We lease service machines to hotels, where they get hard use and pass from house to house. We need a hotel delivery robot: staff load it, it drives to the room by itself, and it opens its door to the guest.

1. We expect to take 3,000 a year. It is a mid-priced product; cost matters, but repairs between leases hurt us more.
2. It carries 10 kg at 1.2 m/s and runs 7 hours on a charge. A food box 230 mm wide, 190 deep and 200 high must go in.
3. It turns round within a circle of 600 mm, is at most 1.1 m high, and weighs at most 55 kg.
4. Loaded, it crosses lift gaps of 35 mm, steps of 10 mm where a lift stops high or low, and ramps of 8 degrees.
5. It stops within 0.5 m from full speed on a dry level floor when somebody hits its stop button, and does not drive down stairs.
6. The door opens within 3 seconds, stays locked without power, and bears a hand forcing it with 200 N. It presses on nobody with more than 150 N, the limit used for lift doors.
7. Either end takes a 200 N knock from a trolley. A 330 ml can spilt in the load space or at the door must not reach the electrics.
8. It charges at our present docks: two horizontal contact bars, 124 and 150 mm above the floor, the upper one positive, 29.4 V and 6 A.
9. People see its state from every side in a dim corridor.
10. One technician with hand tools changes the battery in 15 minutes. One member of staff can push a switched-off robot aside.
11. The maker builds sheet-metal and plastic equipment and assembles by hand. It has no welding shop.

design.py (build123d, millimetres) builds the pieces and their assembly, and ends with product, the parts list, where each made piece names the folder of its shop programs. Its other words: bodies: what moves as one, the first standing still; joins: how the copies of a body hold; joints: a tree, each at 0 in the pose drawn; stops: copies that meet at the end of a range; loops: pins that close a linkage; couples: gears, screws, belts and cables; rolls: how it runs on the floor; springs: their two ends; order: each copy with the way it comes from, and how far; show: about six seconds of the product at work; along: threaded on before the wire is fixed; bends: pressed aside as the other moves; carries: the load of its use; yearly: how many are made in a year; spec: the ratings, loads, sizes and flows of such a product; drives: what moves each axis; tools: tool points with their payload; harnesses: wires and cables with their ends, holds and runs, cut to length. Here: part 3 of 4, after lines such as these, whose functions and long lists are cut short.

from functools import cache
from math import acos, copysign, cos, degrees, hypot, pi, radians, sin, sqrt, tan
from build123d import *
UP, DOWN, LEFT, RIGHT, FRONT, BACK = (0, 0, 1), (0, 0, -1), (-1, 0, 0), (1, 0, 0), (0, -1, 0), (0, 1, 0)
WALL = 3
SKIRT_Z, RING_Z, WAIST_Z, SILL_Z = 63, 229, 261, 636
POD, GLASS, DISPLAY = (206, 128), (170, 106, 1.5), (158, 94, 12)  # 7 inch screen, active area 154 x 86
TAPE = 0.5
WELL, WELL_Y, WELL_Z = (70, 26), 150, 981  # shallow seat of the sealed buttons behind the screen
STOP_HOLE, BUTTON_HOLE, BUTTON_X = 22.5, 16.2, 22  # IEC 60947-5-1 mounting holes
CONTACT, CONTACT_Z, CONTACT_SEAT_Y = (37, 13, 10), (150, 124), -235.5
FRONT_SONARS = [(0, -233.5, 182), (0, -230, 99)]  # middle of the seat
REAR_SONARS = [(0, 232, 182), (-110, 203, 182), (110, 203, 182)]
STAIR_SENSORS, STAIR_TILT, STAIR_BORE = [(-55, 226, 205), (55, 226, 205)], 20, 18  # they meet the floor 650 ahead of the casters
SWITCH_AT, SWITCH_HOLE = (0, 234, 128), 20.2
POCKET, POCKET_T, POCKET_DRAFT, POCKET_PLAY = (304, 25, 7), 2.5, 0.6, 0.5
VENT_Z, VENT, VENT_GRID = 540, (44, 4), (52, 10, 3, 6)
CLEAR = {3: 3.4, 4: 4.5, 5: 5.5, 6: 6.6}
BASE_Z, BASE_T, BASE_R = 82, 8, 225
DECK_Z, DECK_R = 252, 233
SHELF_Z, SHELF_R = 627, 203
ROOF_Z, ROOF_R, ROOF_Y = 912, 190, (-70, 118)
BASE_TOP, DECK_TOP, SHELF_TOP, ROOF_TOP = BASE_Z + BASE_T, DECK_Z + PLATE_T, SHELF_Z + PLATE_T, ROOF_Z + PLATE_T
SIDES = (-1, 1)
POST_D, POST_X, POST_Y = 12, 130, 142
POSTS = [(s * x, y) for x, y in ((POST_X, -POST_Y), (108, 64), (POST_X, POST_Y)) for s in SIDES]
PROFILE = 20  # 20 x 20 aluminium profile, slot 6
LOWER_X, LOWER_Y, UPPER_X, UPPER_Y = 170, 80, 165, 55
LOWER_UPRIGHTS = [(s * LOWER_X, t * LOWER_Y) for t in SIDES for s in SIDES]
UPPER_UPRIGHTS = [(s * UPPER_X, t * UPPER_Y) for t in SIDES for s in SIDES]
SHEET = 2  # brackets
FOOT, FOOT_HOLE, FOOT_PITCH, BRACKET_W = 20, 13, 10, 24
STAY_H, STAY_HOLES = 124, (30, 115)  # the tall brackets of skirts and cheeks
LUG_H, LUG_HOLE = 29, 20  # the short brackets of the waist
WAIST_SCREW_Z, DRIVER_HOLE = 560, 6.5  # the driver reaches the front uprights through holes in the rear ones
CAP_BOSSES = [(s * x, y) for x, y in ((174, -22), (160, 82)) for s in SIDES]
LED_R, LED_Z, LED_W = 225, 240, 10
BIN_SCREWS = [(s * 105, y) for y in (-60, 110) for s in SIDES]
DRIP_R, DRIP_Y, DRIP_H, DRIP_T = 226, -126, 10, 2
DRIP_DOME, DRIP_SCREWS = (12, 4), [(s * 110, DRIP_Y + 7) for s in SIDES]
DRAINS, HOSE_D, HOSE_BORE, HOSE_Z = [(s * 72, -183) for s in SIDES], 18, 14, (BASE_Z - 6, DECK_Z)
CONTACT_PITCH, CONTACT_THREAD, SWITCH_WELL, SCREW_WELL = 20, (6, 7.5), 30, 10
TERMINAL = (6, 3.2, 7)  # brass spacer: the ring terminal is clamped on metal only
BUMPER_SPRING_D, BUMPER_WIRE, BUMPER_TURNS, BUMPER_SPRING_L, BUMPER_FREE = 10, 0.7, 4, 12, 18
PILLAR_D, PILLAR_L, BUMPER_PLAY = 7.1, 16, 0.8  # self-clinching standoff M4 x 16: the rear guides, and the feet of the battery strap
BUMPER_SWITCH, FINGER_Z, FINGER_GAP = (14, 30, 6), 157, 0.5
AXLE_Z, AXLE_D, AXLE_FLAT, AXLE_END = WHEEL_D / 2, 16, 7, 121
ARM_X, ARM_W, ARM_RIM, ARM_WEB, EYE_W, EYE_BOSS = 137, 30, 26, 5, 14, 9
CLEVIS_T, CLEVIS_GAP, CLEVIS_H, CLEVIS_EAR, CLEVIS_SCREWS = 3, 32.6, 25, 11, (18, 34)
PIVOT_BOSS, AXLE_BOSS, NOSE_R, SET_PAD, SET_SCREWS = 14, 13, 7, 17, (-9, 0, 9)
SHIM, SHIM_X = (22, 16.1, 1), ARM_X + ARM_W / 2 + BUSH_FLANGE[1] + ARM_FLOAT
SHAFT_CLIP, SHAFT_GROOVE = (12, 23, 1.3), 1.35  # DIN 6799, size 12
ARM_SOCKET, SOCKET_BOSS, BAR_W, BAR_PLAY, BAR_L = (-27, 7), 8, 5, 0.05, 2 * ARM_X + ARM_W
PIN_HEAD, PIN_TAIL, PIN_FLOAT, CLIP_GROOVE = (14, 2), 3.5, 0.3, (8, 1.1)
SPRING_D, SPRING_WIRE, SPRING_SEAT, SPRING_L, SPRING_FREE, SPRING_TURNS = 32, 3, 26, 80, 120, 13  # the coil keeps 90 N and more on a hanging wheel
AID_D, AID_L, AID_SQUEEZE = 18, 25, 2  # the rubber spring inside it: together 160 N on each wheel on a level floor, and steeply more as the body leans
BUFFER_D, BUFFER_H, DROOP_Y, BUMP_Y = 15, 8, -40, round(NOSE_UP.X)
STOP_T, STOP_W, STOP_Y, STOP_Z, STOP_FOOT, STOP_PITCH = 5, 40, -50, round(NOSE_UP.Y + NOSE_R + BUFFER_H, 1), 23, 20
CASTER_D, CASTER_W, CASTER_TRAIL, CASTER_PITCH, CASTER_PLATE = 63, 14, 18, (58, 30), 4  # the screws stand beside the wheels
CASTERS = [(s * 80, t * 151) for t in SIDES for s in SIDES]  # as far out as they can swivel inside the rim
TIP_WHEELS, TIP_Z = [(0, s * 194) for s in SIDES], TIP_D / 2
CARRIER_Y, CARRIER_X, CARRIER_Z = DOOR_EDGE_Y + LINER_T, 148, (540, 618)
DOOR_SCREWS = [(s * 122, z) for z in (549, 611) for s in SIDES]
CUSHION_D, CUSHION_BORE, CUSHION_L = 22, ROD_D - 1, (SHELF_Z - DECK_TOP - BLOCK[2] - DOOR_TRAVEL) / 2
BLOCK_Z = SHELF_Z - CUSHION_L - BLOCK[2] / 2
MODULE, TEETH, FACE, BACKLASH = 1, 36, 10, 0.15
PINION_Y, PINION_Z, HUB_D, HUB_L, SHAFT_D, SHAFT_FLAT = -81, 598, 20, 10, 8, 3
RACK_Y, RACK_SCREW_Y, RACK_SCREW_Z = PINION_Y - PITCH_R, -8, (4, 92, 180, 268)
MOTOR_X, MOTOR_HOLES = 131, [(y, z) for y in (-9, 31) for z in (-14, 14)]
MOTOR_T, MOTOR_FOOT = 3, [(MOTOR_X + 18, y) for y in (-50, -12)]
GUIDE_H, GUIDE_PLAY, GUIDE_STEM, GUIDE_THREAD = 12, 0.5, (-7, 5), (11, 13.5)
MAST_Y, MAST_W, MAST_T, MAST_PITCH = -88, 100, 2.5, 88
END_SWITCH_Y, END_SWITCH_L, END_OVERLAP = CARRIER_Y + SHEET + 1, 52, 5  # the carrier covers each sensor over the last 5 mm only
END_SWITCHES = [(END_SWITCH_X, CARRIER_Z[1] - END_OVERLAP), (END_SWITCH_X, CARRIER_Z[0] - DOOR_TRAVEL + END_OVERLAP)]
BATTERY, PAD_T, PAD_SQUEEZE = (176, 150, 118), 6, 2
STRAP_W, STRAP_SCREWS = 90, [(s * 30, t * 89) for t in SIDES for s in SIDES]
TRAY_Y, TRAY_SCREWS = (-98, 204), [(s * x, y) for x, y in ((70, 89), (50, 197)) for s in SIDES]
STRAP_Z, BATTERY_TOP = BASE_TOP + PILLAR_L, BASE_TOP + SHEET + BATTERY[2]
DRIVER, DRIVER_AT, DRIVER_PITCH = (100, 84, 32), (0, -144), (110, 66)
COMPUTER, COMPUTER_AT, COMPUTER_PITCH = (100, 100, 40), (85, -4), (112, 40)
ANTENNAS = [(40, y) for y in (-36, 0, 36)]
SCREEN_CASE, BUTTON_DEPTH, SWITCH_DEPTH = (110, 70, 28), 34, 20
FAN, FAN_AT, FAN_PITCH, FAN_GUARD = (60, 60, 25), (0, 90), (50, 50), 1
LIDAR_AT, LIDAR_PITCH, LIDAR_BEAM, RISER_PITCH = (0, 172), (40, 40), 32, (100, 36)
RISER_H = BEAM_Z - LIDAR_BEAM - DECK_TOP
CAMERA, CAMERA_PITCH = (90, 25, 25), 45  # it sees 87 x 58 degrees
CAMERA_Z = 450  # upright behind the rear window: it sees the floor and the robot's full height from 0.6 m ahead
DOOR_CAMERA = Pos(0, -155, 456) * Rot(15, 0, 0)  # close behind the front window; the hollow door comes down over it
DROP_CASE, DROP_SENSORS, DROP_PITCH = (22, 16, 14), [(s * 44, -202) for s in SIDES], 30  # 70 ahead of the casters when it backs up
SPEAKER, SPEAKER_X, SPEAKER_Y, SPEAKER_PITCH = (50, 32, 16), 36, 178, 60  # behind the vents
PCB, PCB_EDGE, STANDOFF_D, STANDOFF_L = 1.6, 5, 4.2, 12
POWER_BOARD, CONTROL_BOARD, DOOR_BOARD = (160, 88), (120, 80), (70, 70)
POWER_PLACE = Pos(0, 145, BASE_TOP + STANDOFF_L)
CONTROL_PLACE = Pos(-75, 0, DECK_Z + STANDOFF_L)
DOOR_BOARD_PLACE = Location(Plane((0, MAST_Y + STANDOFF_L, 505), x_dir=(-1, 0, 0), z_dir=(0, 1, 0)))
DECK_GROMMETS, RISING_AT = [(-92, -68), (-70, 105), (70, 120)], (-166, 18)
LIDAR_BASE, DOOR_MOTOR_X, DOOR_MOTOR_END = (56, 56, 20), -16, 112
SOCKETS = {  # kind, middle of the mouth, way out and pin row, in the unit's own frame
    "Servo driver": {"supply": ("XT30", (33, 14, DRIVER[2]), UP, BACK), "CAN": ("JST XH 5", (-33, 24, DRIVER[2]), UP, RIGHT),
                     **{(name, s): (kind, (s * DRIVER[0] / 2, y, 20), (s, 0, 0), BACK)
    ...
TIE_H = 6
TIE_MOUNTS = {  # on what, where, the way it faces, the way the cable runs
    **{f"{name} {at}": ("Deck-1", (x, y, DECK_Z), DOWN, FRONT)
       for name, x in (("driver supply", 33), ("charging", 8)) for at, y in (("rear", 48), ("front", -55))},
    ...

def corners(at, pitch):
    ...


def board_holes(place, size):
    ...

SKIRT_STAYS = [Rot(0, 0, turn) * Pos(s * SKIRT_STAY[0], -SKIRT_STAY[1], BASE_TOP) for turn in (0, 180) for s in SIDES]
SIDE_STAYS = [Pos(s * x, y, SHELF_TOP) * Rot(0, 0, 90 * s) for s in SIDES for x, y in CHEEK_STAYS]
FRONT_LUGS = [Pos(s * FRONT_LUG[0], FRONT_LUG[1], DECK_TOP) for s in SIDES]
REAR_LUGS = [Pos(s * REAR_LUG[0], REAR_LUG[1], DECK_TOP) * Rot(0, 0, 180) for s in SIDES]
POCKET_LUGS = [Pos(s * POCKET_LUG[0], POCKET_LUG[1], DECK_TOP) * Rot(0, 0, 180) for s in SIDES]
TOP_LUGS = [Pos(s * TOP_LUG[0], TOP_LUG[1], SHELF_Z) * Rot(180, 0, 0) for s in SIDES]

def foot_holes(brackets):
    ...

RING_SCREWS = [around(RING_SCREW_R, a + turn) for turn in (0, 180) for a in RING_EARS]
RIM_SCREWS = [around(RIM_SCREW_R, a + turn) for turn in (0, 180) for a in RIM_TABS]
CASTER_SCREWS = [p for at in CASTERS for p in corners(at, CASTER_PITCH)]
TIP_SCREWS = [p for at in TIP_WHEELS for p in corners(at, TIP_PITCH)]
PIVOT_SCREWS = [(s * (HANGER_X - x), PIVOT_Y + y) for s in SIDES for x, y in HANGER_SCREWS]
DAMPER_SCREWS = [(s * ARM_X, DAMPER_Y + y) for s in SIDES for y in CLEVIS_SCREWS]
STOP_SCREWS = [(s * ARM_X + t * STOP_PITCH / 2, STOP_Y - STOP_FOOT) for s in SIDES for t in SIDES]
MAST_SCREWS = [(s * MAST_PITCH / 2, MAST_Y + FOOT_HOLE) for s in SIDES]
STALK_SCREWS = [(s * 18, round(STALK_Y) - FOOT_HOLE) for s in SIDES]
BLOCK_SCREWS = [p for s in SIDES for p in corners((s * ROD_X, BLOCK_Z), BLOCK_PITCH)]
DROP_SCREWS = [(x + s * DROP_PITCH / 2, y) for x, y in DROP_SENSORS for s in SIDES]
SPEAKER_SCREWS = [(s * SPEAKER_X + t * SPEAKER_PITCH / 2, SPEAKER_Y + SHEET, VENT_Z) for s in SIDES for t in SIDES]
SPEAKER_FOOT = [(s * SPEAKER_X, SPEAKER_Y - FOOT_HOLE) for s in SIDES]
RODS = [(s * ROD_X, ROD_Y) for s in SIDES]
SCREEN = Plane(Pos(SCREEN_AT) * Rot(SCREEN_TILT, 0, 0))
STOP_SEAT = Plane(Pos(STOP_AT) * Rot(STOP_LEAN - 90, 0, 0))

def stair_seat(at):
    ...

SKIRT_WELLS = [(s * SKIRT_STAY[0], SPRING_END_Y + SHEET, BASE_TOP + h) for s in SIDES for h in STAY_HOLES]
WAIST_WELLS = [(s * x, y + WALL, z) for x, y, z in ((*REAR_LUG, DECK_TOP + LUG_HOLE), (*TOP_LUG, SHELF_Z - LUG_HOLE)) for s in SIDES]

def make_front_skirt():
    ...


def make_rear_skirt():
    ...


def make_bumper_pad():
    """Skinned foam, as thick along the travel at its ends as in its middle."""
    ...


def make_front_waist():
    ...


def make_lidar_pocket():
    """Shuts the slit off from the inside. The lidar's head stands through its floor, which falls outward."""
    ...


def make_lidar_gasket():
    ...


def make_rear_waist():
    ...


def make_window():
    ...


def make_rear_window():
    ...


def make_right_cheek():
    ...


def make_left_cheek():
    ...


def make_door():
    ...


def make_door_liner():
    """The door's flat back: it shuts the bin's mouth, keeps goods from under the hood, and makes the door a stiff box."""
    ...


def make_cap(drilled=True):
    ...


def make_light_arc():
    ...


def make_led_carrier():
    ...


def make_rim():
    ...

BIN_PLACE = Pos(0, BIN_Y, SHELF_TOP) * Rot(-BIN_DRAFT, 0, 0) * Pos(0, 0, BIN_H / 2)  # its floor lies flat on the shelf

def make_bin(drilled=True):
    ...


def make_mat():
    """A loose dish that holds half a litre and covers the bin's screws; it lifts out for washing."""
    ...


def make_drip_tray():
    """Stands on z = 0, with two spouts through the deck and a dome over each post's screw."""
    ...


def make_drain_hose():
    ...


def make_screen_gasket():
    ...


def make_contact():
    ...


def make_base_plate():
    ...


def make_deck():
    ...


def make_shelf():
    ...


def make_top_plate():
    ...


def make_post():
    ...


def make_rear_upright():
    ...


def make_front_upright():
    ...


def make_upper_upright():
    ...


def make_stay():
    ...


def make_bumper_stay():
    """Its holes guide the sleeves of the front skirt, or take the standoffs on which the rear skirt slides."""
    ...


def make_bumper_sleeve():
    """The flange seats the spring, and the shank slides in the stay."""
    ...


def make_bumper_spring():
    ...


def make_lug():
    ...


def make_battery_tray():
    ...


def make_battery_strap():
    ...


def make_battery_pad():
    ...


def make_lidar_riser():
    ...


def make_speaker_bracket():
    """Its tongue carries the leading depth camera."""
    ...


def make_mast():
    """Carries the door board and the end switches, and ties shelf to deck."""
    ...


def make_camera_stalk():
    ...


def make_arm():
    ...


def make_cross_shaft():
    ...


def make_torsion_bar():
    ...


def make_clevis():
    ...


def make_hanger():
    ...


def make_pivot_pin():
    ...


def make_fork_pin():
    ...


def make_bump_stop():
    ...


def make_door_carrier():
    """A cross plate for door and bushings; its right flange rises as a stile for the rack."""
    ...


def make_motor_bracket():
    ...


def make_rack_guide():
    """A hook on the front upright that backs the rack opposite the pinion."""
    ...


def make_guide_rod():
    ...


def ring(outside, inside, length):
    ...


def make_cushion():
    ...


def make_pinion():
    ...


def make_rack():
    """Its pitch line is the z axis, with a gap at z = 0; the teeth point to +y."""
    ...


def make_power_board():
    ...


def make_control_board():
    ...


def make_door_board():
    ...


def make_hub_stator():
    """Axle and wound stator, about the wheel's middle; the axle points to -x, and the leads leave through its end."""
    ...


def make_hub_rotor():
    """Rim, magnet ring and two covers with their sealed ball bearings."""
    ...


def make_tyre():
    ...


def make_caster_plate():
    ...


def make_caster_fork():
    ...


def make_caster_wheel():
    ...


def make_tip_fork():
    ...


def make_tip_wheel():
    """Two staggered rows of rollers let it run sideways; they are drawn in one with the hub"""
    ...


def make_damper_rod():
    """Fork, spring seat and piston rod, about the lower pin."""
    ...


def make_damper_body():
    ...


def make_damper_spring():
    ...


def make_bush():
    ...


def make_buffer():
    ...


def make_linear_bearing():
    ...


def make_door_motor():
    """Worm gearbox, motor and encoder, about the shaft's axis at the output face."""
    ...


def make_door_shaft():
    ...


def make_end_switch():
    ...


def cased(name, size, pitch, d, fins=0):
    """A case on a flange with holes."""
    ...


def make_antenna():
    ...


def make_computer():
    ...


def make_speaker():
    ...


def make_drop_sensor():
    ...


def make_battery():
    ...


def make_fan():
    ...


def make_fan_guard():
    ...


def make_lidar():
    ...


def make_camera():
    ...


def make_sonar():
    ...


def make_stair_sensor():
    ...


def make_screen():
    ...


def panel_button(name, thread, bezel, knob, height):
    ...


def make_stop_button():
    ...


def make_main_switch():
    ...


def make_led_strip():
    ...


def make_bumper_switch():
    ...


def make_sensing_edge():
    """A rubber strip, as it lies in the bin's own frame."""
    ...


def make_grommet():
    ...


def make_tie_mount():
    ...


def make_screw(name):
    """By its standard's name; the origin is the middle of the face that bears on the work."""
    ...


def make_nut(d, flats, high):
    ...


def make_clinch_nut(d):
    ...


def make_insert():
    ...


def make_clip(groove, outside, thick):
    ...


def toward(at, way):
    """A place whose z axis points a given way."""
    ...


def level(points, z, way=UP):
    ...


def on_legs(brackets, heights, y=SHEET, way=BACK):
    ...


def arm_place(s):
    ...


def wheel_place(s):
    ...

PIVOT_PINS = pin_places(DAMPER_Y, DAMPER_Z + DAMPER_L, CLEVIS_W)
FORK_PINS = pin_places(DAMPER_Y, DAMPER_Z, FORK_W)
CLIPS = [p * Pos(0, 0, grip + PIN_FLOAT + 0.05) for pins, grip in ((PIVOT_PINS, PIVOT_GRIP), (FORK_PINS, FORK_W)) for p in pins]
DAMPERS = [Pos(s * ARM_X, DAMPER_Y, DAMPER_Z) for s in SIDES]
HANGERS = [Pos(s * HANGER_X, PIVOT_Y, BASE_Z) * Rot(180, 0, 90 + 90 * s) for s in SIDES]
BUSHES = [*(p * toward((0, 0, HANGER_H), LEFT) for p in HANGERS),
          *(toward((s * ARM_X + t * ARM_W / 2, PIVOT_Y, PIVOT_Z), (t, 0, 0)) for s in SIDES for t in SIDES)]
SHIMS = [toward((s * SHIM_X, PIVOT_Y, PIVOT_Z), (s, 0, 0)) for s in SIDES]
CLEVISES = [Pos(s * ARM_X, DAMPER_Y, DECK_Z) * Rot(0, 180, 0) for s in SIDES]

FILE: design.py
CLINCH_NUTS = {  # by thread: the copy that takes the nut, and its place
    3: [("Speaker bracket-1", toward((x, SPEAKER_Y - SHEET, z), FRONT)) for x, _, z in SPEAKER_SCREWS],
    4: [*((f"Lug-{n}", place) for n, place in enumerate(on_legs(REAR_LUGS + TOP_LUGS + POCKET_LUGS, [LUG_HOLE]), 3)),
        *((f"{piece}-{n}", stay * Pos(s * FOOT_PITCH / 2, FOOT_HOLE, SHEET))
          for piece, stays in (("Bumper stay", SKIRT_STAYS), ("Stay", SIDE_STAYS)) for n, stay in enumerate(stays, 1) for s in SIDES),
        *(("Mast-1", place) for place in level(MAST_SCREWS, DECK_TOP + MAST_T))],
    5: [(f"Clevis-{n}", clevis * Pos(0, y, CLEVIS_T)) for n, clevis in enumerate(CLEVISES, 1) for y in CLEVIS_SCREWS],
}
THROUGH_UPRIGHTS = [toward((s * LOWER_X, PROFILE / 2 - LOWER_Y, z), BACK) for s, z in ((-1, WAIST_SCREW_Z), (1, WAIST_SCREW_Z), (1, PINION_Z))]
FRONT_GUIDES, REAR_GUIDES = on_legs(SKIRT_STAYS[:2], STAY_HOLES), [toward(at, BACK) for at in SKIRT_WELLS]
MOTOR_WASHERS = level(MOTOR_FOOT, SHELF_Z - MOTOR_T, DOWN)
WASHER = (12, 4.3, 1.6)
BUMPER_SPRINGS = on_legs(SKIRT_STAYS, STAY_HOLES, 0, FRONT)
PILLARS = on_legs(SKIRT_STAYS[2:], STAY_HOLES, SHEET, FRONT) + level(STRAP_SCREWS, BASE_TOP)
CONTACTS = [toward((0, CONTACT_SEAT_Y, z), BACK) for z in CONTACT_Z]
BOARD_HOLES = [board_holes(*board) for board in ((POWER_PLACE, POWER_BOARD), (CONTROL_PLACE, CONTROL_BOARD), (DOOR_BOARD_PLACE, DOOR_BOARD))]
DRIVER_HOLES = level(corners(DRIVER_AT, DRIVER_PITCH), BASE_Z + STANDOFF_L)
MOTOR_PLACE = Pos(MOTOR_X, PINION_Y, PINION_Z)
LIDAR_Z = DECK_TOP + RISER_H

UNITS = {
    "Servo driver": [Pos(*DRIVER_AT, BASE_Z + STANDOFF_L)],
    "Computer": [Pos(*COMPUTER_AT, DECK_TOP)], "Screen": [SCREEN.location], "Door motor": [MOTOR_PLACE],
    "Lidar": [Pos(*LIDAR_AT, LIDAR_Z)], "Depth camera": [DOOR_CAMERA, Location(Plane((0, SPEAKER_Y, CAMERA_Z), DOWN, LEFT))],
    "Drop sensor": level(DROP_SENSORS, BASE_TOP), "Stair sensor": [stair_seat(at).location for at in STAIR_SENSORS],
    "Bumper switch": on_legs(SKIRT_STAYS, [FINGER_Z - BASE_TOP], 0, FRONT),
    "Sonar": [toward(at, FRONT) for at in FRONT_SONARS] + [toward(at, BACK) for at in REAR_SONARS],
    "Speaker": [toward((s * SPEAKER_X, SPEAKER_Y, VENT_Z), BACK) for s in SIDES],
    "Stop button": [STOP_SEAT.location], "Button": level([(s * BUTTON_X, WELL_Y) for s in SIDES], WELL_Z),
}

SCREW_KINDS = {  # metric screws in metal have a pre-applied locking patch, which the standard's name leaves out
    **{f"Screw {size}": f"ISO7380 {size}" for size in ("M6x10", "M6x16", "M5x10", "M5x12", "M5x16", "M4x8", "M4x10", "M4x12", "M3x6", "M3x8", "M3x12")},
    **{f"Tapping screw {length}": f"TAPPING 4.2x{length}" for length in (13, 19, 32)},
    **{f"Screw {size}": f"ISO4762 {size}" for size in ("M4x30", "M4x35")},
    "Axle set screw": "ISO4026 M6x8", "Pinion set screw": "ISO4026 M5x6", "Bar set screw": "ISO4026 M4x6",
}
FASTENINGS = {
    "casters": ("Screw M6x10", level(CASTER_SCREWS, BASE_Z - CASTER_PLATE, DOWN)),
    "anti-tip wheels": ("Screw M5x10", level(TIP_SCREWS, BASE_Z - CASTER_PLATE, DOWN)),
    "post feet": ("Screw M6x16", level(POSTS, BASE_Z, DOWN)),
    "deck front": ("Screw M6x16", level(POSTS[:2], DECK_TOP)),
    "deck": ("Screw M6x16", level(POSTS[2:], DECK_TOP)),
    "lower uprights": ("Screw M6x16", level(LOWER_UPRIGHTS, DECK_Z, DOWN)),
    "rods": ("Screw M6x16", level(RODS, DECK_Z, DOWN)),
    "shelf": ("Screw M6x16", level(LOWER_UPRIGHTS, SHELF_TOP)),
    "upper uprights": ("Screw M6x16", level(UPPER_UPRIGHTS, SHELF_Z, DOWN)),
    "top plate": ("Screw M6x16", level(UPPER_UPRIGHTS, ROOF_TOP)),
    "hangers": ("Screw M5x16", level(PIVOT_SCREWS, BASE_TOP)),
    "damper clevises": ("Screw M5x12", level(DAMPER_SCREWS, DECK_TOP)),
    "strap": ("Screw M4x8", level(STRAP_SCREWS, STRAP_Z + SHEET)),
    "tray": ("Screw M5x10", level(TRAY_SCREWS, BASE_TOP + SHEET)),
    "bushings": ("Screw M5x12", [toward((x, CARRIER_Y, z), FRONT) for x, z in BLOCK_SCREWS]),
    "bump stops": ("Screw M5x10", level(STOP_SCREWS, BASE_TOP + STOP_T)),
    "driver": ("Screw M3x6", [p * Pos(0, 0, SHEET) for p in DRIVER_HOLES]),
    "deck units": (
        "Screw M4x8",
        level(foot_holes(FRONT_LUGS + REAR_LUGS + POCKET_LUGS) + corners(LIDAR_AT, RISER_PITCH) + corners(COMPUTER_AT, COMPUTER_PITCH), DECK_TOP + SHEET),
    ),
    "lidar pocket": ("Screw M4x8", on_legs(POCKET_LUGS, [LUG_HOLE], -POCKET_T, FRONT)),
    "drip tray": ("Screw M4x8", level(DRIP_SCREWS, DECK_TOP + DRIP_T)),
    "mast foot": ("Screw M4x12", level(MAST_SCREWS, DECK_Z, DOWN)),
    "mast head": ("Screw M4x8", level(MAST_SCREWS, SHELF_Z - MAST_T, DOWN)),
    "top lugs": ("Screw M4x8", level(foot_holes(TOP_LUGS) + SPEAKER_FOOT, SHELF_Z - SHEET, DOWN)),
    "door motor": ("Screw M4x8", [MOTOR_PLACE * toward((MOTOR_T, y, z), RIGHT) for y, z in MOTOR_HOLES]),
    "motor bracket": ("Screw M4x10", [p * Pos(0, 0, WASHER[2]) for p in MOTOR_WASHERS]),
    "stalk": ("Screw M4x8", level(STALK_SCREWS, DECK_TOP + MAST_T)),
    "front stays": ("Screw M4x12", level(foot_holes(SKIRT_STAYS[:2]), BASE_Z, DOWN)),
    "rear stays": ("Screw M4x12", level(foot_holes(SKIRT_STAYS[2:]), BASE_Z, DOWN)),
    "left stays": ("Screw M4x10", level(foot_holes(SIDE_STAYS[:2]), SHELF_Z, DOWN)),
    "right stays": ("Screw M4x10", level(foot_holes(SIDE_STAYS[2:]), SHELF_Z, DOWN)),
    "rim": ("Screw M4x8", level(RIM_SCREWS, BASE_Z - WALL, DOWN)),
    "bin": ("Screw M4x8", level(BIN_SCREWS, SHELF_TOP + WALL)),
    "rear waist": ("Screw M4x8", [toward(at, BACK) for at in WAIST_WELLS]),
    "fan": ("Screw M4x35", level(corners(FAN_AT, FAN_PITCH), DECK_TOP + FAN[2] + FAN_GUARD)),
    **{job: ("Screw M3x6", [p * Pos(0, 0, PCB) for p in holes]) for job, holes in zip(("power board", "control board", "door board"), BOARD_HOLES)},
    "drop sensors": ("Screw M3x6", level(DROP_SCREWS, BASE_TOP + SHEET)),
    "speakers": ("Screw M3x6", [toward(at, BACK) for at in SPEAKER_SCREWS]),
    "lidar": ("Screw M3x6", level(corners(LIDAR_AT, LIDAR_PITCH), LIDAR_Z - SHEET, DOWN)),
    **{job: ("Screw M3x6", [place * toward((s * CAMERA_PITCH / 2, t, 0), BACK) for s in SIDES])
       for job, place, t in zip(("door camera", "camera"), UNITS["Depth camera"], (MAST_T, SHEET))},
    "contacts": ("Screw M3x8", [toward((s * CONTACT_PITCH / 2, CONTACT_SEAT_Y + WALL, z), BACK) for z in CONTACT_Z for s in SIDES]),
    "rack": ("Screw M3x8", [toward((CARRIER_X - SHEET, RACK_Y + RACK_SCREW_Y, PINION_Z + z), LEFT) for z in RACK_SCREW_Z]),
    "rack guide": ("Screw M4x30", [THROUGH_UPRIGHTS[2] * Pos(0, 0, WASHER[2])]),
    "terminals": ("Screw M3x12", [p * Pos(0, 0, TERMINAL[2]) for p in CONTACTS]),
    "front skirt": ("Tapping screw 32", [p * Pos(0, 0, WASHER[2]) for p in FRONT_GUIDES]),
    "rear skirt": ("Screw M4x8", [p * Pos(0, 0, WASHER[2]) for p in REAR_GUIDES]),
    "left cheek": ("Tapping screw 13", on_legs(SIDE_STAYS[:2], STAY_HOLES)),
    "right cheek": ("Tapping screw 13", on_legs(SIDE_STAYS[2:], STAY_HOLES)),
    "waist foot": ("Tapping screw 13", on_legs(FRONT_LUGS, [LUG_HOLE])),
    "door": ("Tapping screw 13", [toward((x, CARRIER_Y + SHEET, z), BACK) for x, z in DOOR_SCREWS]),
    "light ring": ("Tapping screw 19", level(RING_SCREWS, WAIST_Z)),
    "cap left": ("Screw M4x12", level(CAP_BOSSES[::2], ROOF_Z, DOWN)),
    "cap right": ("Screw M4x12", level(CAP_BOSSES[1::2], ROOF_Z, DOWN)),
    "waist head": ("Tapping screw 32", [p * Pos(0, 0, WASHER[2]) for p in THROUGH_UPRIGHTS[:2]]),
    **{f"{side} axle": ("Axle set screw", level([(s * ARM_X + x, 0) for x in SET_SCREWS], AXLE_Z - AXLE_FLAT - 8, DOWN))
       for side, s in (("left", -1), ("right", 1))},
    **{f"{side} bar": ("Bar set screw", [arm_place(s) * Pos(ARM_SOCKET) * toward((0, -BAR_W / 2 - 6, 0), FRONT)])
       for side, s in (("left", -1), ("right", 1))},
    "pinion": ("Pinion set screw", [toward((CARRIER_X - HUB_L / 2, PINION_Y + SHAFT_FLAT + 6, PINION_Z), BACK)]),
}


def screws(kind):
    shape = make_screw(SCREW_KINDS[kind])
    return [place * shape for name, places in FASTENINGS.values() if name == kind for place in places]


def copies(shape, places):
    return [place * shape for place in places]


if __name__ == "__main__":
    halves = [Rot(0, 0, turn) for turn in (0, 180)]
    wheels = [wheel_place(s) for s in SIDES]
    casters = [Pos(at) for at in CASTERS]
    assembly = Compound(children=[
        Pos(0, 0, BASE_Z) * make_base_plate(),  # Base plate-1
        Pos(0, 0, DECK_Z) * make_deck(),  # Deck-1
        Pos(0, 0, SHELF_Z) * make_shelf(),  # Shelf-1
        Pos(0, 0, ROOF_Z) * make_top_plate(),  # Top plate-1
        *copies(make_post(), level(POSTS, BASE_TOP)),  # Post
        *copies(make_front_upright(), level(LOWER_UPRIGHTS[:2], DECK_TOP)),  # Front upright
        *copies(make_rear_upright(), level(LOWER_UPRIGHTS[2:], DECK_TOP)),  # Rear upright
        *copies(make_upper_upright(), level(UPPER_UPRIGHTS, SHELF_TOP)),  # Upper upright
        *copies(make_stay(), SIDE_STAYS),  # Stay
        *copies(make_bumper_stay(), SKIRT_STAYS),  # Bumper stay
        *copies(make_lug(), FRONT_LUGS + REAR_LUGS + TOP_LUGS + POCKET_LUGS),  # Lug
        Location() * make_mast(),  # Mast-1
        Location() * make_camera_stalk(),  # Camera stalk-1
        Location() * make_front_skirt(),  # Front skirt-1
        Location() * make_rear_skirt(),  # Rear skirt-1
        Location() * make_bumper_pad(),  # Bumper pad-1
        *copies(make_rim(), halves),  # Rim
        *copies(make_bumper_switch(), UNITS["Bumper switch"]),  # Bumper switch
        *copies(make_bumper_spring(), BUMPER_SPRINGS),  # Bumper spring
        *copies(make_bumper_sleeve(), on_legs(SKIRT_STAYS[:2], STAY_HOLES, -BUMPER_SPRING_L)),  # Bumper sleeve
        *copies(make_light_arc(), halves),  # Light arc
        *copies(make_led_carrier(), halves),  # LED carrier
        Pos(0, 0, LED_Z) * make_led_strip(),  # LED strip-1
        Location() * make_front_waist(),  # Front waist-1
        Location() * make_rear_waist(),  # Rear waist-1
        Location() * make_window(),  # Window-1
        Location() * make_rear_window(),  # Rear window-1
        Location() * make_left_cheek(),  # Left cheek-1
        Location() * make_right_cheek(),  # Right cheek-1
        Location() * make_cap(),  # Cap-1
        SCREEN.location * make_screen(),  # Screen-1
        SCREEN.location * Pos(0, 0, -GLASS[2] - TAPE) * make_screen_gasket(),  # Screen gasket-1
        *copies(make_stop_button(), UNITS["Stop button"]),  # Stop button
        *copies(panel_button("Button", 16, 18, 12, 3), UNITS["Button"]),  # Button
        STOP_SEAT.location * toward((0, 0, -WALL), DOWN) * make_nut(22, 25, 3),  # Stop button nut-1
        *copies(make_nut(16, 19, 3), level([(s * BUTTON_X, WELL_Y) for s in SIDES], WELL_Z - WALL, DOWN)),  # Button nut
        *copies(make_contact(), CONTACTS),  # Contact
        *copies(ring(*TERMINAL), CONTACTS),  # Terminal spacer
        *copies(make_sonar(), UNITS["Sonar"]),  # Sonar
        *copies(make_stair_sensor(), UNITS["Stair sensor"]),  # Stair sensor
        toward(SWITCH_AT, BACK) * make_main_switch(),  # Main switch-1
        BIN_PLACE * make_bin(),  # Bin-1
        BIN_PLACE * make_sensing_edge(),  # Sensing edge-1
        Pos(0, 0, SHELF_TOP + WALL) * make_mat(),  # Mat-1
        Pos(0, 0, DECK_TOP) * make_drip_tray(),  # Drip tray-1
        *copies(make_drain_hose(), level(DRAINS, HOSE_Z[0])),  # Drain hose
        *copies(make_hub_stator(), wheels),  # Hub stator
        *copies(make_hub_rotor(), wheels),  # Hub rotor
        *copies(make_tyre(), wheels),  # Tyre
        *copies(make_arm(), [arm_place(s) for s in SIDES]),  # Arm
        arm_place(0) * make_cross_shaft(),  # Cross shaft-1
        arm_place(0) * Pos(ARM_SOCKET) * make_torsion_bar(),  # Torsion bar-1
        *copies(make_bush(), BUSHES),  # Bush
        *copies(ring(*SHIM), SHIMS),  # Shim
        *copies(make_clip(*SHAFT_CLIP), [p * Pos(0, 0, SHIM[2]) * Rot(0, 0, 180) for p in SHIMS]),  # Shaft clip
        *copies(make_hanger(), HANGERS),  # Hanger
        *copies(make_clevis(), CLEVISES),  # Clevis
        *copies(make_pivot_pin(), PIVOT_PINS),  # Pivot pin
        *copies(make_fork_pin(), FORK_PINS),  # Fork pin
        *copies(make_clip(CLIP_GROOVE[0], 16, 1), CLIPS),  # Clip
        *copies(make_damper_rod(), DAMPERS),  # Damper rod
        *copies(make_damper_body(), DAMPERS),  # Damper body
        *copies(make_damper_spring(), [p * Pos(0, 0, SPRING_SEAT) for p in DAMPERS]),  # Damper spring
        *copies(ring(AID_D, 8, AID_L), [p * Pos(0, 0, SPRING_SEAT) for p in DAMPERS]),  # Damper rubber
        *copies(make_bump_stop(), [Pos(s * ARM_X, 0, 0) for s in SIDES]),  # Bump stop
        *copies(make_buffer(), [toward((s * ARM_X, y, z), way) for y, z, way in ((DROOP_Y, BASE_TOP, UP), (BUMP_Y, STOP_Z, DOWN)) for s in SIDES]),  # Buffer
        *copies(make_caster_plate(), casters),  # Caster plate
        *copies(make_caster_fork(), casters),  # Caster fork
        *copies(make_caster_wheel(), [p * Pos(0, -CASTER_TRAIL, CASTER_D / 2) for p in casters]),  # Caster wheel
        *copies(make_tip_fork(), level(TIP_WHEELS, 0)),  # Anti-tip fork
        *copies(make_tip_wheel(), level(TIP_WHEELS, TIP_Z)),  # Anti-tip wheel
        Location() * make_door(),  # Door-1
        Location() * make_door_liner(),  # Door liner-1
        Location() * make_door_carrier(),  # Door carrier-1
        Pos(CARRIER_X, RACK_Y, PINION_Z) * make_rack(),  # Rack-1
        Pos(LOWER_X, -LOWER_Y - PROFILE / 2, PINION_Z - GUIDE_H / 2) * make_rack_guide(),  # Rack guide-1
        *copies(make_linear_bearing(), level(RODS, BLOCK_Z)),  # Linear bearing
        *copies(make_guide_rod(), level(RODS, DECK_TOP)),  # Guide rod
        *copies(make_cushion(), level(RODS, DECK_TOP) + level(RODS, SHELF_Z - CUSHION_L)),  # Cushion
        Location() * make_motor_bracket(),  # Motor bracket-1
        MOTOR_PLACE * make_door_motor(),  # Door motor-1
        MOTOR_PLACE * make_door_shaft(),  # Door motor shaft-1
        toward((CARRIER_X + FACE, PINION_Y, PINION_Z), LEFT) * make_pinion(),  # Pinion-1
        *copies(make_end_switch(), [Pos(x, 0, z) for x, z in END_SWITCHES]),  # End sensor
        *copies(make_nut(8, 13, 4), [toward((x, y, z), way) for y, way in ((MAST_Y, FRONT), (MAST_Y + MAST_T, BACK)) for x, z in END_SWITCHES]),  # Sensor nut
        Pos(0, 0, BASE_TOP) * make_battery_tray(),  # Battery tray-1
        Pos(0, 0, BASE_TOP + SHEET) * make_battery(),  # Battery-1
        Pos(0, 0, BATTERY_TOP - PAD_SQUEEZE) * make_battery_pad(),  # Battery pad-1
        Pos(0, 0, STRAP_Z) * make_battery_strap(),  # Battery strap-1
        *copies(cased("Servo driver", DRIVER, DRIVER_PITCH, CLEAR[3]), UNITS["Servo driver"]),  # Servo driver
        *copies(make_computer(), UNITS["Computer"]),  # Computer
        *copies(make_antenna(), [Pos(COMPUTER_AT) * p for p in level(ANTENNAS, DECK_TOP + COMPUTER[2])]),  # Antenna
        POWER_PLACE * make_power_board(),  # Power board-1
        CONTROL_PLACE * make_control_board(),  # Control board-1
        DOOR_BOARD_PLACE * make_door_board(),  # Door board-1
        Pos(*LIDAR_AT, DECK_TOP) * make_lidar_riser(),  # Lidar riser-1
        *copies(make_lidar(), UNITS["Lidar"]),  # Lidar
        Location() * make_lidar_pocket(),  # Lidar pocket-1
        Pos(*LIDAR_AT, LIDAR_Z + LIDAR_BASE[2]) * make_lidar_gasket(),  # Lidar gasket-1
        *copies(make_camera(), UNITS["Depth camera"]),  # Depth camera
        *copies(make_drop_sensor(), UNITS["Drop sensor"]),  # Drop sensor
        *copies(make_speaker(), UNITS["Speaker"]),  # Speaker
        Location() * make_speaker_bracket(),  # Speaker bracket-1
        Pos(*FAN_AT, DECK_TOP) * make_fan(),  # Fan-1
        Pos(*FAN_AT, DECK_TOP + FAN[2]) * make_fan_guard(),  # Fan guard-1
        *copies(make_grommet(), level(DECK_GROMMETS, DECK_Z) + level([RISING_AT], SHELF_Z) + level([RISING_AT], ROOF_Z)),  # Grommet
        *copies(make_tie_mount(), [Location(Plane(at, x_dir=along, z_dir=way)) for _, at, way, along in TIE_MOUNTS.values()]),  # Tie mount
        *copies(ring(STANDOFF_D, 3, STANDOFF_L), [p * Pos(0, 0, -STANDOFF_L) for holes in (*BOARD_HOLES, DRIVER_HOLES) for p in holes]),  # Standoff
        *copies(ring(PILLAR_D, 4, PILLAR_L), PILLARS),  # Standoff M4
        *copies(make_insert(), level(CAP_BOSSES, ROOF_TOP, DOWN)),  # Insert
        *copies(make_clinch_nut(3), [place for _, place in CLINCH_NUTS[3]]),  # Clinch nut M3
        *copies(make_clinch_nut(4), [place for _, place in CLINCH_NUTS[4]]),  # Clinch nut M4
        *copies(make_clinch_nut(5), [place for _, place in CLINCH_NUTS[5]]),  # Clinch nut M5
        *copies(ring(*WASHER), THROUGH_UPRIGHTS + MOTOR_WASHERS + FRONT_GUIDES + REAR_GUIDES),  # Washer
        *screws("Screw M6x10"),  # Screw M6x10
        *screws("Screw M6x16"),  # Screw M6x16
        *screws("Screw M5x10"),  # Screw M5x10
        *screws("Screw M5x12"),  # Screw M5x12
        *screws("Screw M5x16"),  # Screw M5x16
        *screws("Screw M4x10"),  # Screw M4x10
        *screws("Screw M4x8"),  # Screw M4x8
        *screws("Screw M4x12"),  # Screw M4x12
        *screws("Screw M4x30"),  # Screw M4x30
        *screws("Screw M4x35"),  # Screw M4x35
        *screws("Screw M3x6"),  # Screw M3x6
        *screws("Screw M3x8"),  # Screw M3x8
        *screws("Screw M3x12"),  # Screw M3x12
        *screws("Tapping screw 13"),  # Tapping screw 13
        *screws("Tapping screw 19"),  # Tapping screw 19
        *screws("Tapping screw 32"),  # Tapping screw 32
        *screws("Axle set screw"),  # Axle set screw
        *screws("Bar set screw"),  # Bar set screw
        *screws("Pinion set screw"),  # Pinion set screw
    ])


# ======== Order of assembly

def named(piece, *numbers):
    return [f"{piece}-{n}" for n in numbers]


def put(what, way=UP, travel=80):
    return {"put": [what] if isinstance(what, str) else what, "from": way, "travel": travel}


def group(name, first, *steps):
    return {"group": name, "steps": [{"put": [first] if isinstance(first, str) else first}, *steps]}


def fasten(job, *way_out):
    """The step in which the screws of a job go in along their axis; in a tight place they are first brought there from the side."""
    kind, places = FASTENINGS[job]
    before = sum(len(p) for name, p in list(FASTENINGS.values())[:list(FASTENINGS).index(job)] if name == kind)
    way = [round(c, 4) for c in Plane(places[0]).z_dir]
    names, travel = named(kind, *range(before + 1, before + len(places) + 1)), float(SCREW_KINDS[kind].split("x")[1]) + 2
    return {"put": names, "path": [[travel * c for c in way], *way_out]} if way_out else put(names, way, travel)


def clinch(host):
    """A bracket with its nuts pressed in."""
    nuts = {f"Clinch nut M{d}-{n}": place for d, places in CLINCH_NUTS.items() for n, (on, place) in enumerate(places, 1) if on == host}
    return group(host, host, put(list(nuts), [round(c) for c in Plane(next(iter(nuts.values()))).z_dir]))


def mounts(on, way=None):
    return [f"Tie mount-{n}" for n, mount in enumerate(TIE_MOUNTS.values(), 1) if mount[0] == on and way in (None, mount[2])]


HANDS = (("left", -1, 1), ("right", 1, 2))


def wheel_unit(side, s, n):
    """The motor's two plugs and its leads go through the arm's bore ahead of the axle."""
    inboard = (-s, 0, 0)
    return group(
        f"{side} wheel unit", f"Arm-{n}", put(f"Bush-{2 * n + 1}", LEFT), put(f"Bush-{2 * n + 2}", RIGHT),
        put([f"Damper {part}-{n}" for part in ("rod", "body", "spring", "rubber")]), put(f"Fork pin-{n}", inboard),
        put(f"@Clevis-{n}"), put(f"Pivot pin-{n}", inboard), put(named("Clip", n, n + 2), FRONT, 16),
        put([f"Hub stator-{n}", f"Hub rotor-{n}", f"Tyre-{n}"], (s, 0, 0)), fasten(f"{side} axle"))


def stay_unit(n):
    guides = [put(named("Standoff M4", 2 * n - 5, 2 * n - 4), FRONT)] if n > 2 else []
    return group(f"stay {n}", f"@Bumper stay-{n}", *guides, put(f"Bumper switch-{n}", BACK if guides else FRONT))


ORDER = [
    {"put": ["Base plate-1"]},
    put(named("Standoff", 13, 14, 15, 16), DOWN),
    put(named("Buffer", 1, 2) + mounts("Base plate-1")),
    put(named("Post", *range(1, 7)), UP, 200),
    fasten("post feet"),
    *(clinch(host) for host in dict.fromkeys(on for places in CLINCH_NUTS.values() for on, _ in places)),
    *(wheel_unit(*hand) for hand in HANDS),
    put("@left wheel unit", LEFT, 160),
    put("Torsion bar-1", RIGHT, 400),
    put("@right wheel unit", RIGHT, 160),
    *(step for side, s, n in HANDS for step in (group(f"{side} hanger", f"Hanger-{n}", put(f"Bush-{n}", (s, 0, 0))), put(f"@{side} hanger", DOWN))),
    put("Cross shaft-1", RIGHT, 400),
    fasten("hangers"),
    *(step for side, s, n in HANDS for step in (put(f"Shim-{n}", (s, 0, 0)), put(f"Shaft clip-{n}", BACK), fasten(f"{side} bar"))),
    *(
        step
        for side, s, n in HANDS for step in (group(f"{side} stop", f"Bump stop-{n}", put(f"Buffer-{n + 2}", DOWN)), put(f"@{side} stop", UP, 200))
    ),
    fasten("bump stops"),
    put(named("Rim", 1, 2), DOWN, 100),
    fasten("rim"),
    *(put([f"Caster plate-{n}", f"Caster fork-{n}", f"Caster wheel-{n}"], DOWN, 100) for n in range(1, 5)),
    fasten("casters"),
    *(put([f"Anti-tip fork-{n}", f"Anti-tip wheel-{n}"], DOWN, 100) for n in (1, 2)),
    fasten("anti-tip wheels"),
    *(stay_unit(n) for n in range(1, 5)),
    put("@stay 3", UP, 200),
    put("@stay 4", UP, 200),
    fasten("rear stays"),
    put(["Servo driver-1", "Drop sensor-1", "Drop sensor-2"], UP, 200),
    fasten("driver"),
    fasten("drop sensors"),
    group("strap", "Battery strap-1", put("Battery pad-1", DOWN, 140)),
    group(
        "tray", "Battery tray-1", put(named("Standoff", 1, 2, 3, 4) + named("Standoff M4", 5, 6, 7, 8), DOWN), put("Power board-1"), fasten("power board"),
        put("Battery-1"), put("@strap", UP, 200), fasten("strap"),
    ),
    put("@tray", BACK, 340),
    fasten("tray"),
    group(
        "mast", "@Mast-1", put(named("Standoff", 9, 10, 11, 12), FRONT), put("Door board-1", BACK), fasten("door board"),
        put(named("End sensor", 1, 2), BACK), put(named("Sensor nut", 1, 2), FRONT), put(mounts("Mast-1"), BACK), put(named("Sensor nut", 3, 4), BACK),
    ),
    group("stalk", "Camera stalk-1", put("Depth camera-1", FRONT), fasten("door camera"), put(mounts("Camera stalk-1"), FRONT)),
    group("lidar", "Lidar riser-1", put("Lidar-1"), fasten("lidar")),
    group(
        "door", "Door carrier-1", put("Rack-1", RIGHT), fasten("rack"), put(named("Linear bearing", 1, 2), BACK), fasten("bushings"),
        put("Door liner-1", FRONT), put("Door-1", FRONT), fasten("door"), put(named("Guide rod", 1, 2), DOWN, 120),
        put(named("Cushion", 1, 2), DOWN), put(named("Cushion", 3, 4), UP, 320),
    ),

    group(
        "deck", "Deck-1", put(named("Standoff", 5, 6, 7, 8), DOWN), put(named("Grommet", 1, 2, 3)), put(mounts("Deck-1", DOWN), DOWN),
        put(mounts("Deck-1", UP)), put("LED carrier-1", DOWN), put("LED carrier-2", DOWN), {"put": ["LED strip-1"], "in_place": "wound"},
        put("Light arc-1"), put("Light arc-2"), fasten("light ring"),
        *(put(f"@Lug-{n}") for n in (3, 4, 7, 8)), put("@lidar"), put(["Lug-1", "Lug-2", "Computer-1", "Control board-1", "Fan-1"]),
        fasten("deck units"), fasten("control board"), put("Fan guard-1"), fasten("fan"), put("@mast"), fasten("mast foot"),
        put(named("Antenna", 1, 2, 3), UP, 400), put(named("Front upright", 1, 2) + named("Rear upright", 1, 2), UP, 400), fasten("lower uprights"),
        put("@door", UP, 400), fasten("rods"),
    ),
    put("@deck"),
    fasten("deck"),
    fasten("deck front", (0, 0, 15), (0, -120, 0)),
    fasten("damper clevises"),
    {"put": ["Drip tray-1"], "path": [[0, 0, 40], [0, -140, 0]]},
    fasten("drip tray"),
    put(named("Drain hose", 1, 2), DOWN, 260),
    {"put": ["@stalk"], "path": [[0, 0, 15], [0, -120, 0]]},
    fasten("stalk", (0, 0, 15), (0, -120, 0)),
    put("Lidar gasket-1"),
    put("Lidar pocket-1"),
    fasten("lidar pocket"),
    group("speakers", "@Speaker bracket-1", put(named("Speaker", 1, 2), BACK), fasten("speakers"), put("Depth camera-2", BACK), fasten("camera")),
    group(
        "cabin", "Shelf-1", put("Grommet-4"), put("@speakers", DOWN), put("@Lug-5", DOWN), put("@Lug-6", DOWN), fasten("top lugs"),
        put(mounts("Shelf-1"), DOWN), put("Bin-1"), fasten("bin"), put("Sensing edge-1", FRONT), {"put": ["Mat-1"], "path": [[0, 0, 10], [0, -320, 0]]},
        put(named("Upper upright", 1, 2, 3, 4), UP, 300), fasten("upper uprights"),
    ),
    put("@cabin", UP, 350),
    fasten("shelf"),
    fasten("mast head", (0, 0, -10), (0, 75, 0), (-300, 0, 0)),
    group(
        "door drive", "Motor bracket-1", put(["Door motor-1", "Door motor shaft-1"], LEFT), fasten("door motor"), put("Pinion-1", RIGHT),
        fasten("pinion"),
    ),
    {"put": ["@door drive"], "path": [[0, 32, 0], [0, 0, -15], [140, 0, 0]]},
    {"put": named("Washer", 4, 5), "path": [[0, 0, -60], [120, 0, 0]]},
    fasten("motor bracket"),
    put("Rack guide-1", FRONT, 150),
    *({"put": named("Washer", *numbers), "path": [[0, 20, 0], [s * 100, 0, 0]]} for s, numbers in ((-1, [1]), (1, [2, 3]))),
    fasten("rack guide"),
    group("roof", "Top plate-1", put("Grommet-5"), put(mounts("Top plate-1"))),
    put("@roof"),
    fasten("top plate"),
    group(
        "cap", "Cap-1", put(named("Insert", 1, 2, 3, 4), DOWN, 120), put("Screen gasket-1"), put("Screen-1", list(SCREEN.z_dir)),
        put(named("Button", 1, 2)), put(named("Button nut", 1, 2), DOWN, 160),
        put("Stop button-1", list(STOP_SEAT.z_dir)), {"put": ["Stop button nut-1"], "path": [list(STOP_SEAT.z_dir * -BUTTON_DEPTH), [0, 0, -160]]},
    ),
    put("@cap", UP, 150),
    *(fasten(f"cap {side}", (0, 0, -90), (s * 120, 0, 0)) for side, s, n in HANDS),
    *(
        step
        for side, s, n in HANDS for step in (
            group(f"{side} cheek", f"{side.title()} cheek-1", *(put(f"@Stay-{2 * n - k}", (-s, 0, 0), 220) for k in (1, 0)), fasten(f"{side} cheek")),
            put(f"@{side} cheek", (s, 0, 0), 260), fasten(f"{side} stays"),
        )
    ),
    group(
        "front skirt", "Front skirt-1", put(named("Contact", 1, 2), FRONT), fasten("contacts"),
        put(named("Terminal spacer", 1, 2), BACK, 260), fasten("terminals"),
        put(named("Sonar", 1, 2), BACK, 260), put(named("Bumper sleeve", 1, 2, 3, 4), BACK, 260), put(named("Bumper spring", 1, 2, 3, 4), BACK, 260),
        put("@stay 1", BACK, 260), put("@stay 2", BACK, 260), put(named("Washer", 6, 7, 8, 9), BACK, 260), fasten("front skirt"),
    ),
    put("@front skirt", FRONT, 260),
    fasten("front stays"),
    group("rear skirt", "Rear skirt-1", put(["Main switch-1", "Bumper pad-1"], BACK),
          put(named("Sonar", 3, 4, 5) + named("Stair sensor", 1, 2), FRONT, 260)),
    put(named("Bumper spring", 5, 6, 7, 8), BACK, 120),
    put("@rear skirt", BACK, 260),
    put(named("Washer", 10, 11, 12, 13), BACK, 120),
    fasten("rear skirt"),
    group("front waist", "Front waist-1", put("Window-1", FRONT)),
    put("@front waist", FRONT, 260),
    fasten("waist foot"),
    fasten("waist head"),
    group("rear waist", "Rear waist-1", put("Rear window-1", BACK)),
    put("@rear waist", BACK, 260),
    fasten("rear waist"),
]


# ======== Wiring
# Rails: battery 24 V (21 to 29.4); drives 24 V, fuse 15 A, behind the 30 A relay and its precharge; brake release 24 V, fuse 2 A, always live;
#   logic 24 V, fuse 5 A, behind the main switch and the self-holding switch; from it door and coil 24 V, fuse 2 A (end sensors 0.1 A), and three converters:
#   12 V 5 A for computer (fuse 4 A) and screen (1.25 A); 12 V for the light ring (1.25 A); 5 V (1.25 A; front sensors, rear sensors and fan 0.35 A each);
#   3.3 V on the control board; charging 29.4 V 6 A from the contacts, through a switch that the controller can open, an ideal diode and an 8 A fuse.
# Battery: its management board reports charge, current and temperature on the CAN bus, by "Battery data" and "Logic supply".
# Hub motors with brakes, Hall sensors and encoders: servo driver, by "Left motor" and "Right motor"; the driver by "Driver supply" and "CAN".
# Door motor with encoder, end sensors and sensing edge: door board, by "Door motor", "Shut sensor", "Open sensor" and "Sensing edge"; the board by "Door board".
# Sonars, bumper switches, drop and stair sensors, light ring and fan: control board, by "Front sensors", "Rear sensors", "Light ring" and "Fan".
# Lidar and both depth cameras: computer, by USB. Screen and buttons: "Head". Speakers: the computer's amplifier.
# Stop button: one contact cuts the door drive's supply and the coil of the wheel drives' relay; the other drops the driver's torque-off input (STO)
# Sensing edge: pressed while the door closes, it makes the door board drive the door back. It moves neither a shut door nor a stopped one.
# Power button: closes the self-holding switch, as the dock's voltage does; the controller then holds it, by "Logic supply".
# Release button: feeds the brakes straight from the battery, also with the stop pressed, the main switch off or the electronics dead.
#   With a tenth of the charge left the controller opens the self-holding switch, which keeps the rest for this.

def header(board, ref):
    return {"board": f"{board} board-1", "ref": ref}


def end(on, by, at, out, row, **more):
    return {"on": on, "by": by, "at": list(Vector(at)), "out": list(Vector(out)), "row": list(Vector(row)), **more}


def tie(on, at, along=UP):
    return {"tie": on, "at": list(Vector(at)), "along": along}


def tie_mount(name, bundle):
    _, at, way, along = TIE_MOUNTS[name]
    return tie(f"Tie mount-{list(TIE_MOUNTS).index(name) + 1}", Vector(at) + Vector(way) * (TIE_H + bundle / 2), along)


def wires(a, b, size, amps, nets, first=1):
    """Nets with their colours, pin after pin: from pin first of end a, and from pin 1 of end b."""
    return [[net, f"{a}.{first + k}", f"{b}.{1 + k}", f"{size} {colour}", amps] for k, (net, colour) in enumerate(pair.split() for pair in nets.split(","))]


def harness(name, after, ends, runs, leads=(), holds=None, cables=()):
    return {"name": name, "after": after, "ends": ends, "holds": holds or {}, "runs": runs, "wires": list(leads), "cables": list(cables)}


def covered(cover, *via):
    return {"via": via, "cover": cover}


def last(job):
    return fasten(job)["put"][-1]


def plug(unit, socket=0, n=1, **more):
    kind, at, out, row = SOCKETS[unit][socket]
    mouth = Plane(UNITS[unit][n - 1] * Plane(at, row, out).location)
    return end(f"{unit}-{n}", kind, mouth.origin, mouth.z_dir, mouth.x_dir, **more)


def motor_harness(side, s, n):
    sensing = "+5V red, GND black, HALL_U yellow, HALL_V green, HALL_W blue, ENC_A white, ENC_B grey, BRAKE+ orange, BRAKE- brown"
    outlet = Vector(s * AXLE_END, 0, AXLE_Z)
    cores = [(0, r * cos(2 * pi * k / count), r * sin(2 * pi * k / count)) for r, count in ((1.4, 3), (3, 9)) for k in range(count)]
    pins = {str(k): list(outlet + core) for k, core in enumerate(cores, 1)}
    return harness(
        f"{side.title()} motor", last("tray"),
        {
            "motor": end(f"Hub stator-{n}", "lead", outlet, (-s, 0, 0), BACK, pins=pins),
            "phases": plug("Servo driver", ("phases", s)),
            "sensing": plug("Servo driver", ("sensing", s)),
        },
        [
            covered("sleeve", "motor", 210, (s * 99, -2, 108), (s * 102, -14, 150), (s * 103, -48, 150), (s * 102, -76, 110), "plate"),
            ["plate", 90, (s * 96, -150, 108), "phases"],
            ["plate", 80, (s * 92, -136, 108), "sensing"],
        ],
        wires("motor", "phases", "AWG18 silicone", 6.5, "U yellow, V green, W blue") + wires("motor", "sensing", "AWG26 silicone", 0.4, sensing, 4),
        {"plate": tie_mount(f"{side} motor", 7)},
    )


def end_sensor_harness(name, n, ref, net, via, holds=None):
    x, z = END_SWITCHES[n - 1]
    return harness(
        name, "Sensor nut-4",
        {"board": header("Door", ref), "sensor": end(f"End sensor-{n}", "lead", (x, END_SWITCH_Y + END_SWITCH_L, z), BACK, RIGHT)},
        [covered("sleeve", "sensor", *via, "board")],
        wires("board", "sensor", "AWG26", 0.02, f"+24V_ENDS brown, GND blue, {net} black"),
        holds,
    )


def usb(port, unit, after, via, holds=None):
    return harness(port.capitalize(), after, {"unit": unit, "computer": plug("Computer", port)}, [["unit", *via, "computer"]], (), holds,
                   [{"kind": "USB cable", "d": 3.5, "from": "computer", "to": "unit", "amps": 0.5}])


def post_ties(first):
    """Ties high on the inner side of a pair of corner posts."""
    return {f"{side} post": tie(f"Post-{first + n - 1}", (x - s * (POST_D / 2 + 1.5), y, 224)) for (side, s, n), (x, y) in zip(HANDS, POSTS[first - 1:])}


def round_stay(s, t):
    """From a post's tie round the stay's inner edge, and under the upper prop to the switch."""
    return [95, (s * 117, t * 150, 200), (s * 128, t * 166, 186), (s * 142, t * 162, 192)]


def bumper_wires(net, first):
    return [w for side, s, n in HANDS for w in wires("board", f"{side} bumper", "AWG26", 0.01, f"{net} white, GND black", first + 2 * n - 2)]


def sensor_wires(rail, *sensors):
    return [w for k, (name, net) in enumerate(sensors) for w in wires("board", name, "AWG26", 0.03, f"{rail} red, GND black, {net} yellow", 3 * k + 1)]


RISING_X, RISING_Y = RISING_AT
HARNESSES = [
    harness(
        "Battery", last("strap"),
        {"board": header("Power", "J1"), "pack": end("Battery-1", "lead", (66, BATTERY[1] / 2, BATTERY_TOP - 30), BACK, RIGHT)},
        [["pack", 120, (68, 132, 176), "board"]],
        wires("board", "pack", "AWG14 silicone", 16, "GND black, VBAT red"),
    ),
    harness(
        "Battery data", last("strap"),
        {"board": header("Power", "J7"), "pack": end("Battery-1", "lead", (-60, BATTERY[1] / 2, BATTERY_TOP - 60), BACK, RIGHT)},
        [covered("twisted", "pack", 65, (-60, 100, 142), "board")],
        wires("board", "pack", "AWG26", 0.05, "CANH yellow, CANL green"),
    ),
    harness(
        "Driver supply", "@deck",
        {"board": header("Power", "J3"), "driver": plug("Servo driver", "supply")},
        [covered("braid", "board", 190, (42, 128, 215), "rear", 103, "front", 160, (33, -115, 218), "driver")],
        wires("board", "driver", "AWG16 silicone", 13, "GND black, VMOT red"),
        {at: tie_mount(f"driver supply {at}", 6.4) for at in ("rear", "front")},
    ),
    *(motor_harness(*hand) for hand in HANDS),
    harness(
        "Charging", "@front skirt",
        {
            "board": header("Power", "J2"),
            **{pole: end(screw, "ring M3", (0, CONTACT_SEAT_Y + TERMINAL[2], z), RIGHT, BACK, after=last("terminals"))
               for pole, screw, z in zip(("plus", "minus"), fasten("terminals")["put"], CONTACT_Z)},
        },
        [
            covered("braid", "board", 215, (8, 142, 215), "rear", 103, "front", 170, (14, -135, 228), "fork"),
            ["fork", 70, (36, -222, 153), "plus"],
            ["fork", 90, (42, -220, 135), "minus"],
        ],
        wires("board", "plus", "AWG18", 6, "CHARGE red") + wires("board", "minus", "AWG18", 6, "GND black", 3),
        {**{at: tie_mount(f"charging {at}", 5.4) for at in ("rear", "front")}, "fork": {"at": (30, -185, 172), "along": (0.3, -1, -0.6)}},
    ),
    harness(
        "Main switch", "@deck",
        {"board": header("Power", "J4"), "switch": end("Main switch-1", "spade 4.8", Vector(SWITCH_AT) - (0, SWITCH_DEPTH, 0), FRONT, UP, pitch=8)},
        [["board", 150, (52, 174, 160), (24, 180, 175), (-3, 186, 150), "switch"]],
        wires("board", "switch", "AWG20", 4, "MAIN orange, SWITCH red"),
    ),
    harness(
        "Logic supply", "@deck",
        {"power": header("Power", "J5"), "control": header("Control", "J1")},
        [covered("braid", "power", 285, (-50, 104, 190), (-67, 100, 256), (-66, 70, 310), "control")],
        wires("power", "control", "AWG22", 1.3, "+24V orange, +12V_SCREEN yellow, +5V red, GND black, COIL violet, +12V_RING yellow, GND black, AUX brown,"
              "RUN white, DOCKED grey, VMOT_SENSE blue, CHARGE_OFF pink, CANH yellow, CANL green, WAKE green, HOLD white"),
    ),
    harness(
        "Computer supply", "@deck",
        {"power": header("Power", "J6"), "computer": plug("Computer", "supply")},
        [covered("twisted", "power", 275, (-8, 112, 190), (35, 112, 222), (70, 120, 256), (67, 92, 284), "computer")],
        wires("power", "computer", "AWG20", 2.3, "+12V_PC yellow, GND black"),
    ),
    harness(
        "CAN", "@deck",
        {"board": header("Control", "J4"), "driver": plug("Servo driver", "CAN")},
        [covered("twisted", "board", 250, (-86, -50, 302), (-87, -68, 256), (-55, -105, 195), "driver")],
        wires("board", "driver", "AWG24", 0.9, "CANH yellow, CANL green, GND black, STO white, FREE blue"),
    ),
    harness(
        "Front sensors", "@deck",
        {
            "board": header("Control", "J2"), "upper": plug("Sonar", n=1, keyed="label"), "lower": plug("Sonar", n=2, keyed="label"),
            **{f"{side} drop": plug("Drop sensor", n=n, keyed="label") for side, s, n in HANDS},
            **{f"{side} bumper": plug("Bumper switch", n=n, keyed="label") for side, s, n in HANDS},
        },
        [
            covered("sleeve", "board", 205, (-102, -50, 304), (-96, -68, 256), (-80, -100, 232), "deck"),
            ["deck", 160, (-30, -185, 215), (-8, -180, 185), "upper"],
            ["deck", 195, (-35, -190, 200), (-8, -192, 125), "lower"],
            ["deck", 175, (-48, -200, 205), "left drop"],
            covered("sleeve", "deck", 130, (-30, -178, 242), (20, -174, 244), "across"),
            ["across", 180, (76, -162, 225), (52, -175, 195), (44, -202, 150), "right drop"],
            covered("twisted", "deck", 110, (-75, -170, 242), (-112, -144, 244), "left post", *round_stay(-1, -1), "left bumper"),
            covered("twisted", "across", 100, (80, -164, 244), (112, -144, 244), "right post", *round_stay(1, -1), "right bumper"),
        ],
        sensor_wires("+5V_FRONT", ("upper", "SONAR1"), ("lower", "SONAR2"), ("left drop", "DROP1"), ("right drop", "DROP2")) + bumper_wires("BUMP1", 13),
        {"deck": tie_mount("front sensors", 5.2), "across": tie_mount("front bumper", 3), **post_ties(1)},
    ),
    harness(
        "Rear sensors", "@deck",
        {
            "board": header("Control", "J3"),
            "middle": plug("Sonar", n=3, keyed="label"),
            **{side: plug("Sonar", n=3 + n, keyed="label") for side, s, n in HANDS},
            **{f"{side} stair": plug("Stair sensor", n=n, keyed="label") for side, s, n in HANDS},
            **{f"{side} bumper": plug("Bumper switch", n=5 - n, keyed="label") for side, s, n in HANDS},
        },
        [
            covered("sleeve", "board", 240, (-90, 70, 315), (-76, 106, 256), (-64, 130, 228), "deck"),
            ["deck", 135, (-20, 195, 225), (-8, 180, 195), "middle"],
            ["deck", 150, (-55, 190, 220), (-95, 155, 190), "left"],
            ["deck", 210, (10, 192, 235), (85, 155, 200), "right"],
            ["deck", 120, (-60, 195, 236), (-78, 180, 226), (-60, 185, 216), "left stair"],
            ["deck", 135, (0, 192, 238), (45, 182, 222), "right stair"],
            covered("twisted", "deck", 135, (-62, 188, 242), (-112, 144, 244), "left post", *round_stay(-1, 1), "left bumper"),
            covered("twisted", "deck", 110, (-10, 196, 245), "across", 100, (112, 144, 244), "right post", *round_stay(1, 1), "right bumper"),
        ],
        sensor_wires("+5V_REAR", ("middle", "SONAR3"), ("left", "SONAR4"), ("right", "SONAR5"), ("left stair", "STAIR1"), ("right stair", "STAIR2"))
        + bumper_wires("BUMP2", 16),
        {"deck": tie_mount("rear sensors", 5.6), "across": tie_mount("rear bumper", 2), **post_ties(5)},
    ),
    harness(
        "Light ring", last("fan"),
        {"board": header("Control", "J5"), "strip": end("LED strip-1", "lead", (-10, LED_R + 1, LED_Z), DOWN, RIGHT)},
        [covered("bonded", "board", 245, (-52, 70, 322), (-65, 111, 256), (-45, 132, 236), "deck", 80, (-10, 205, 226), "strip")],
        wires("board", "strip", "AWG26", 0.85, "+12V_RING red, LED green, GND black"),
        {"deck": tie_mount("light ring", 2.4)},
    ),
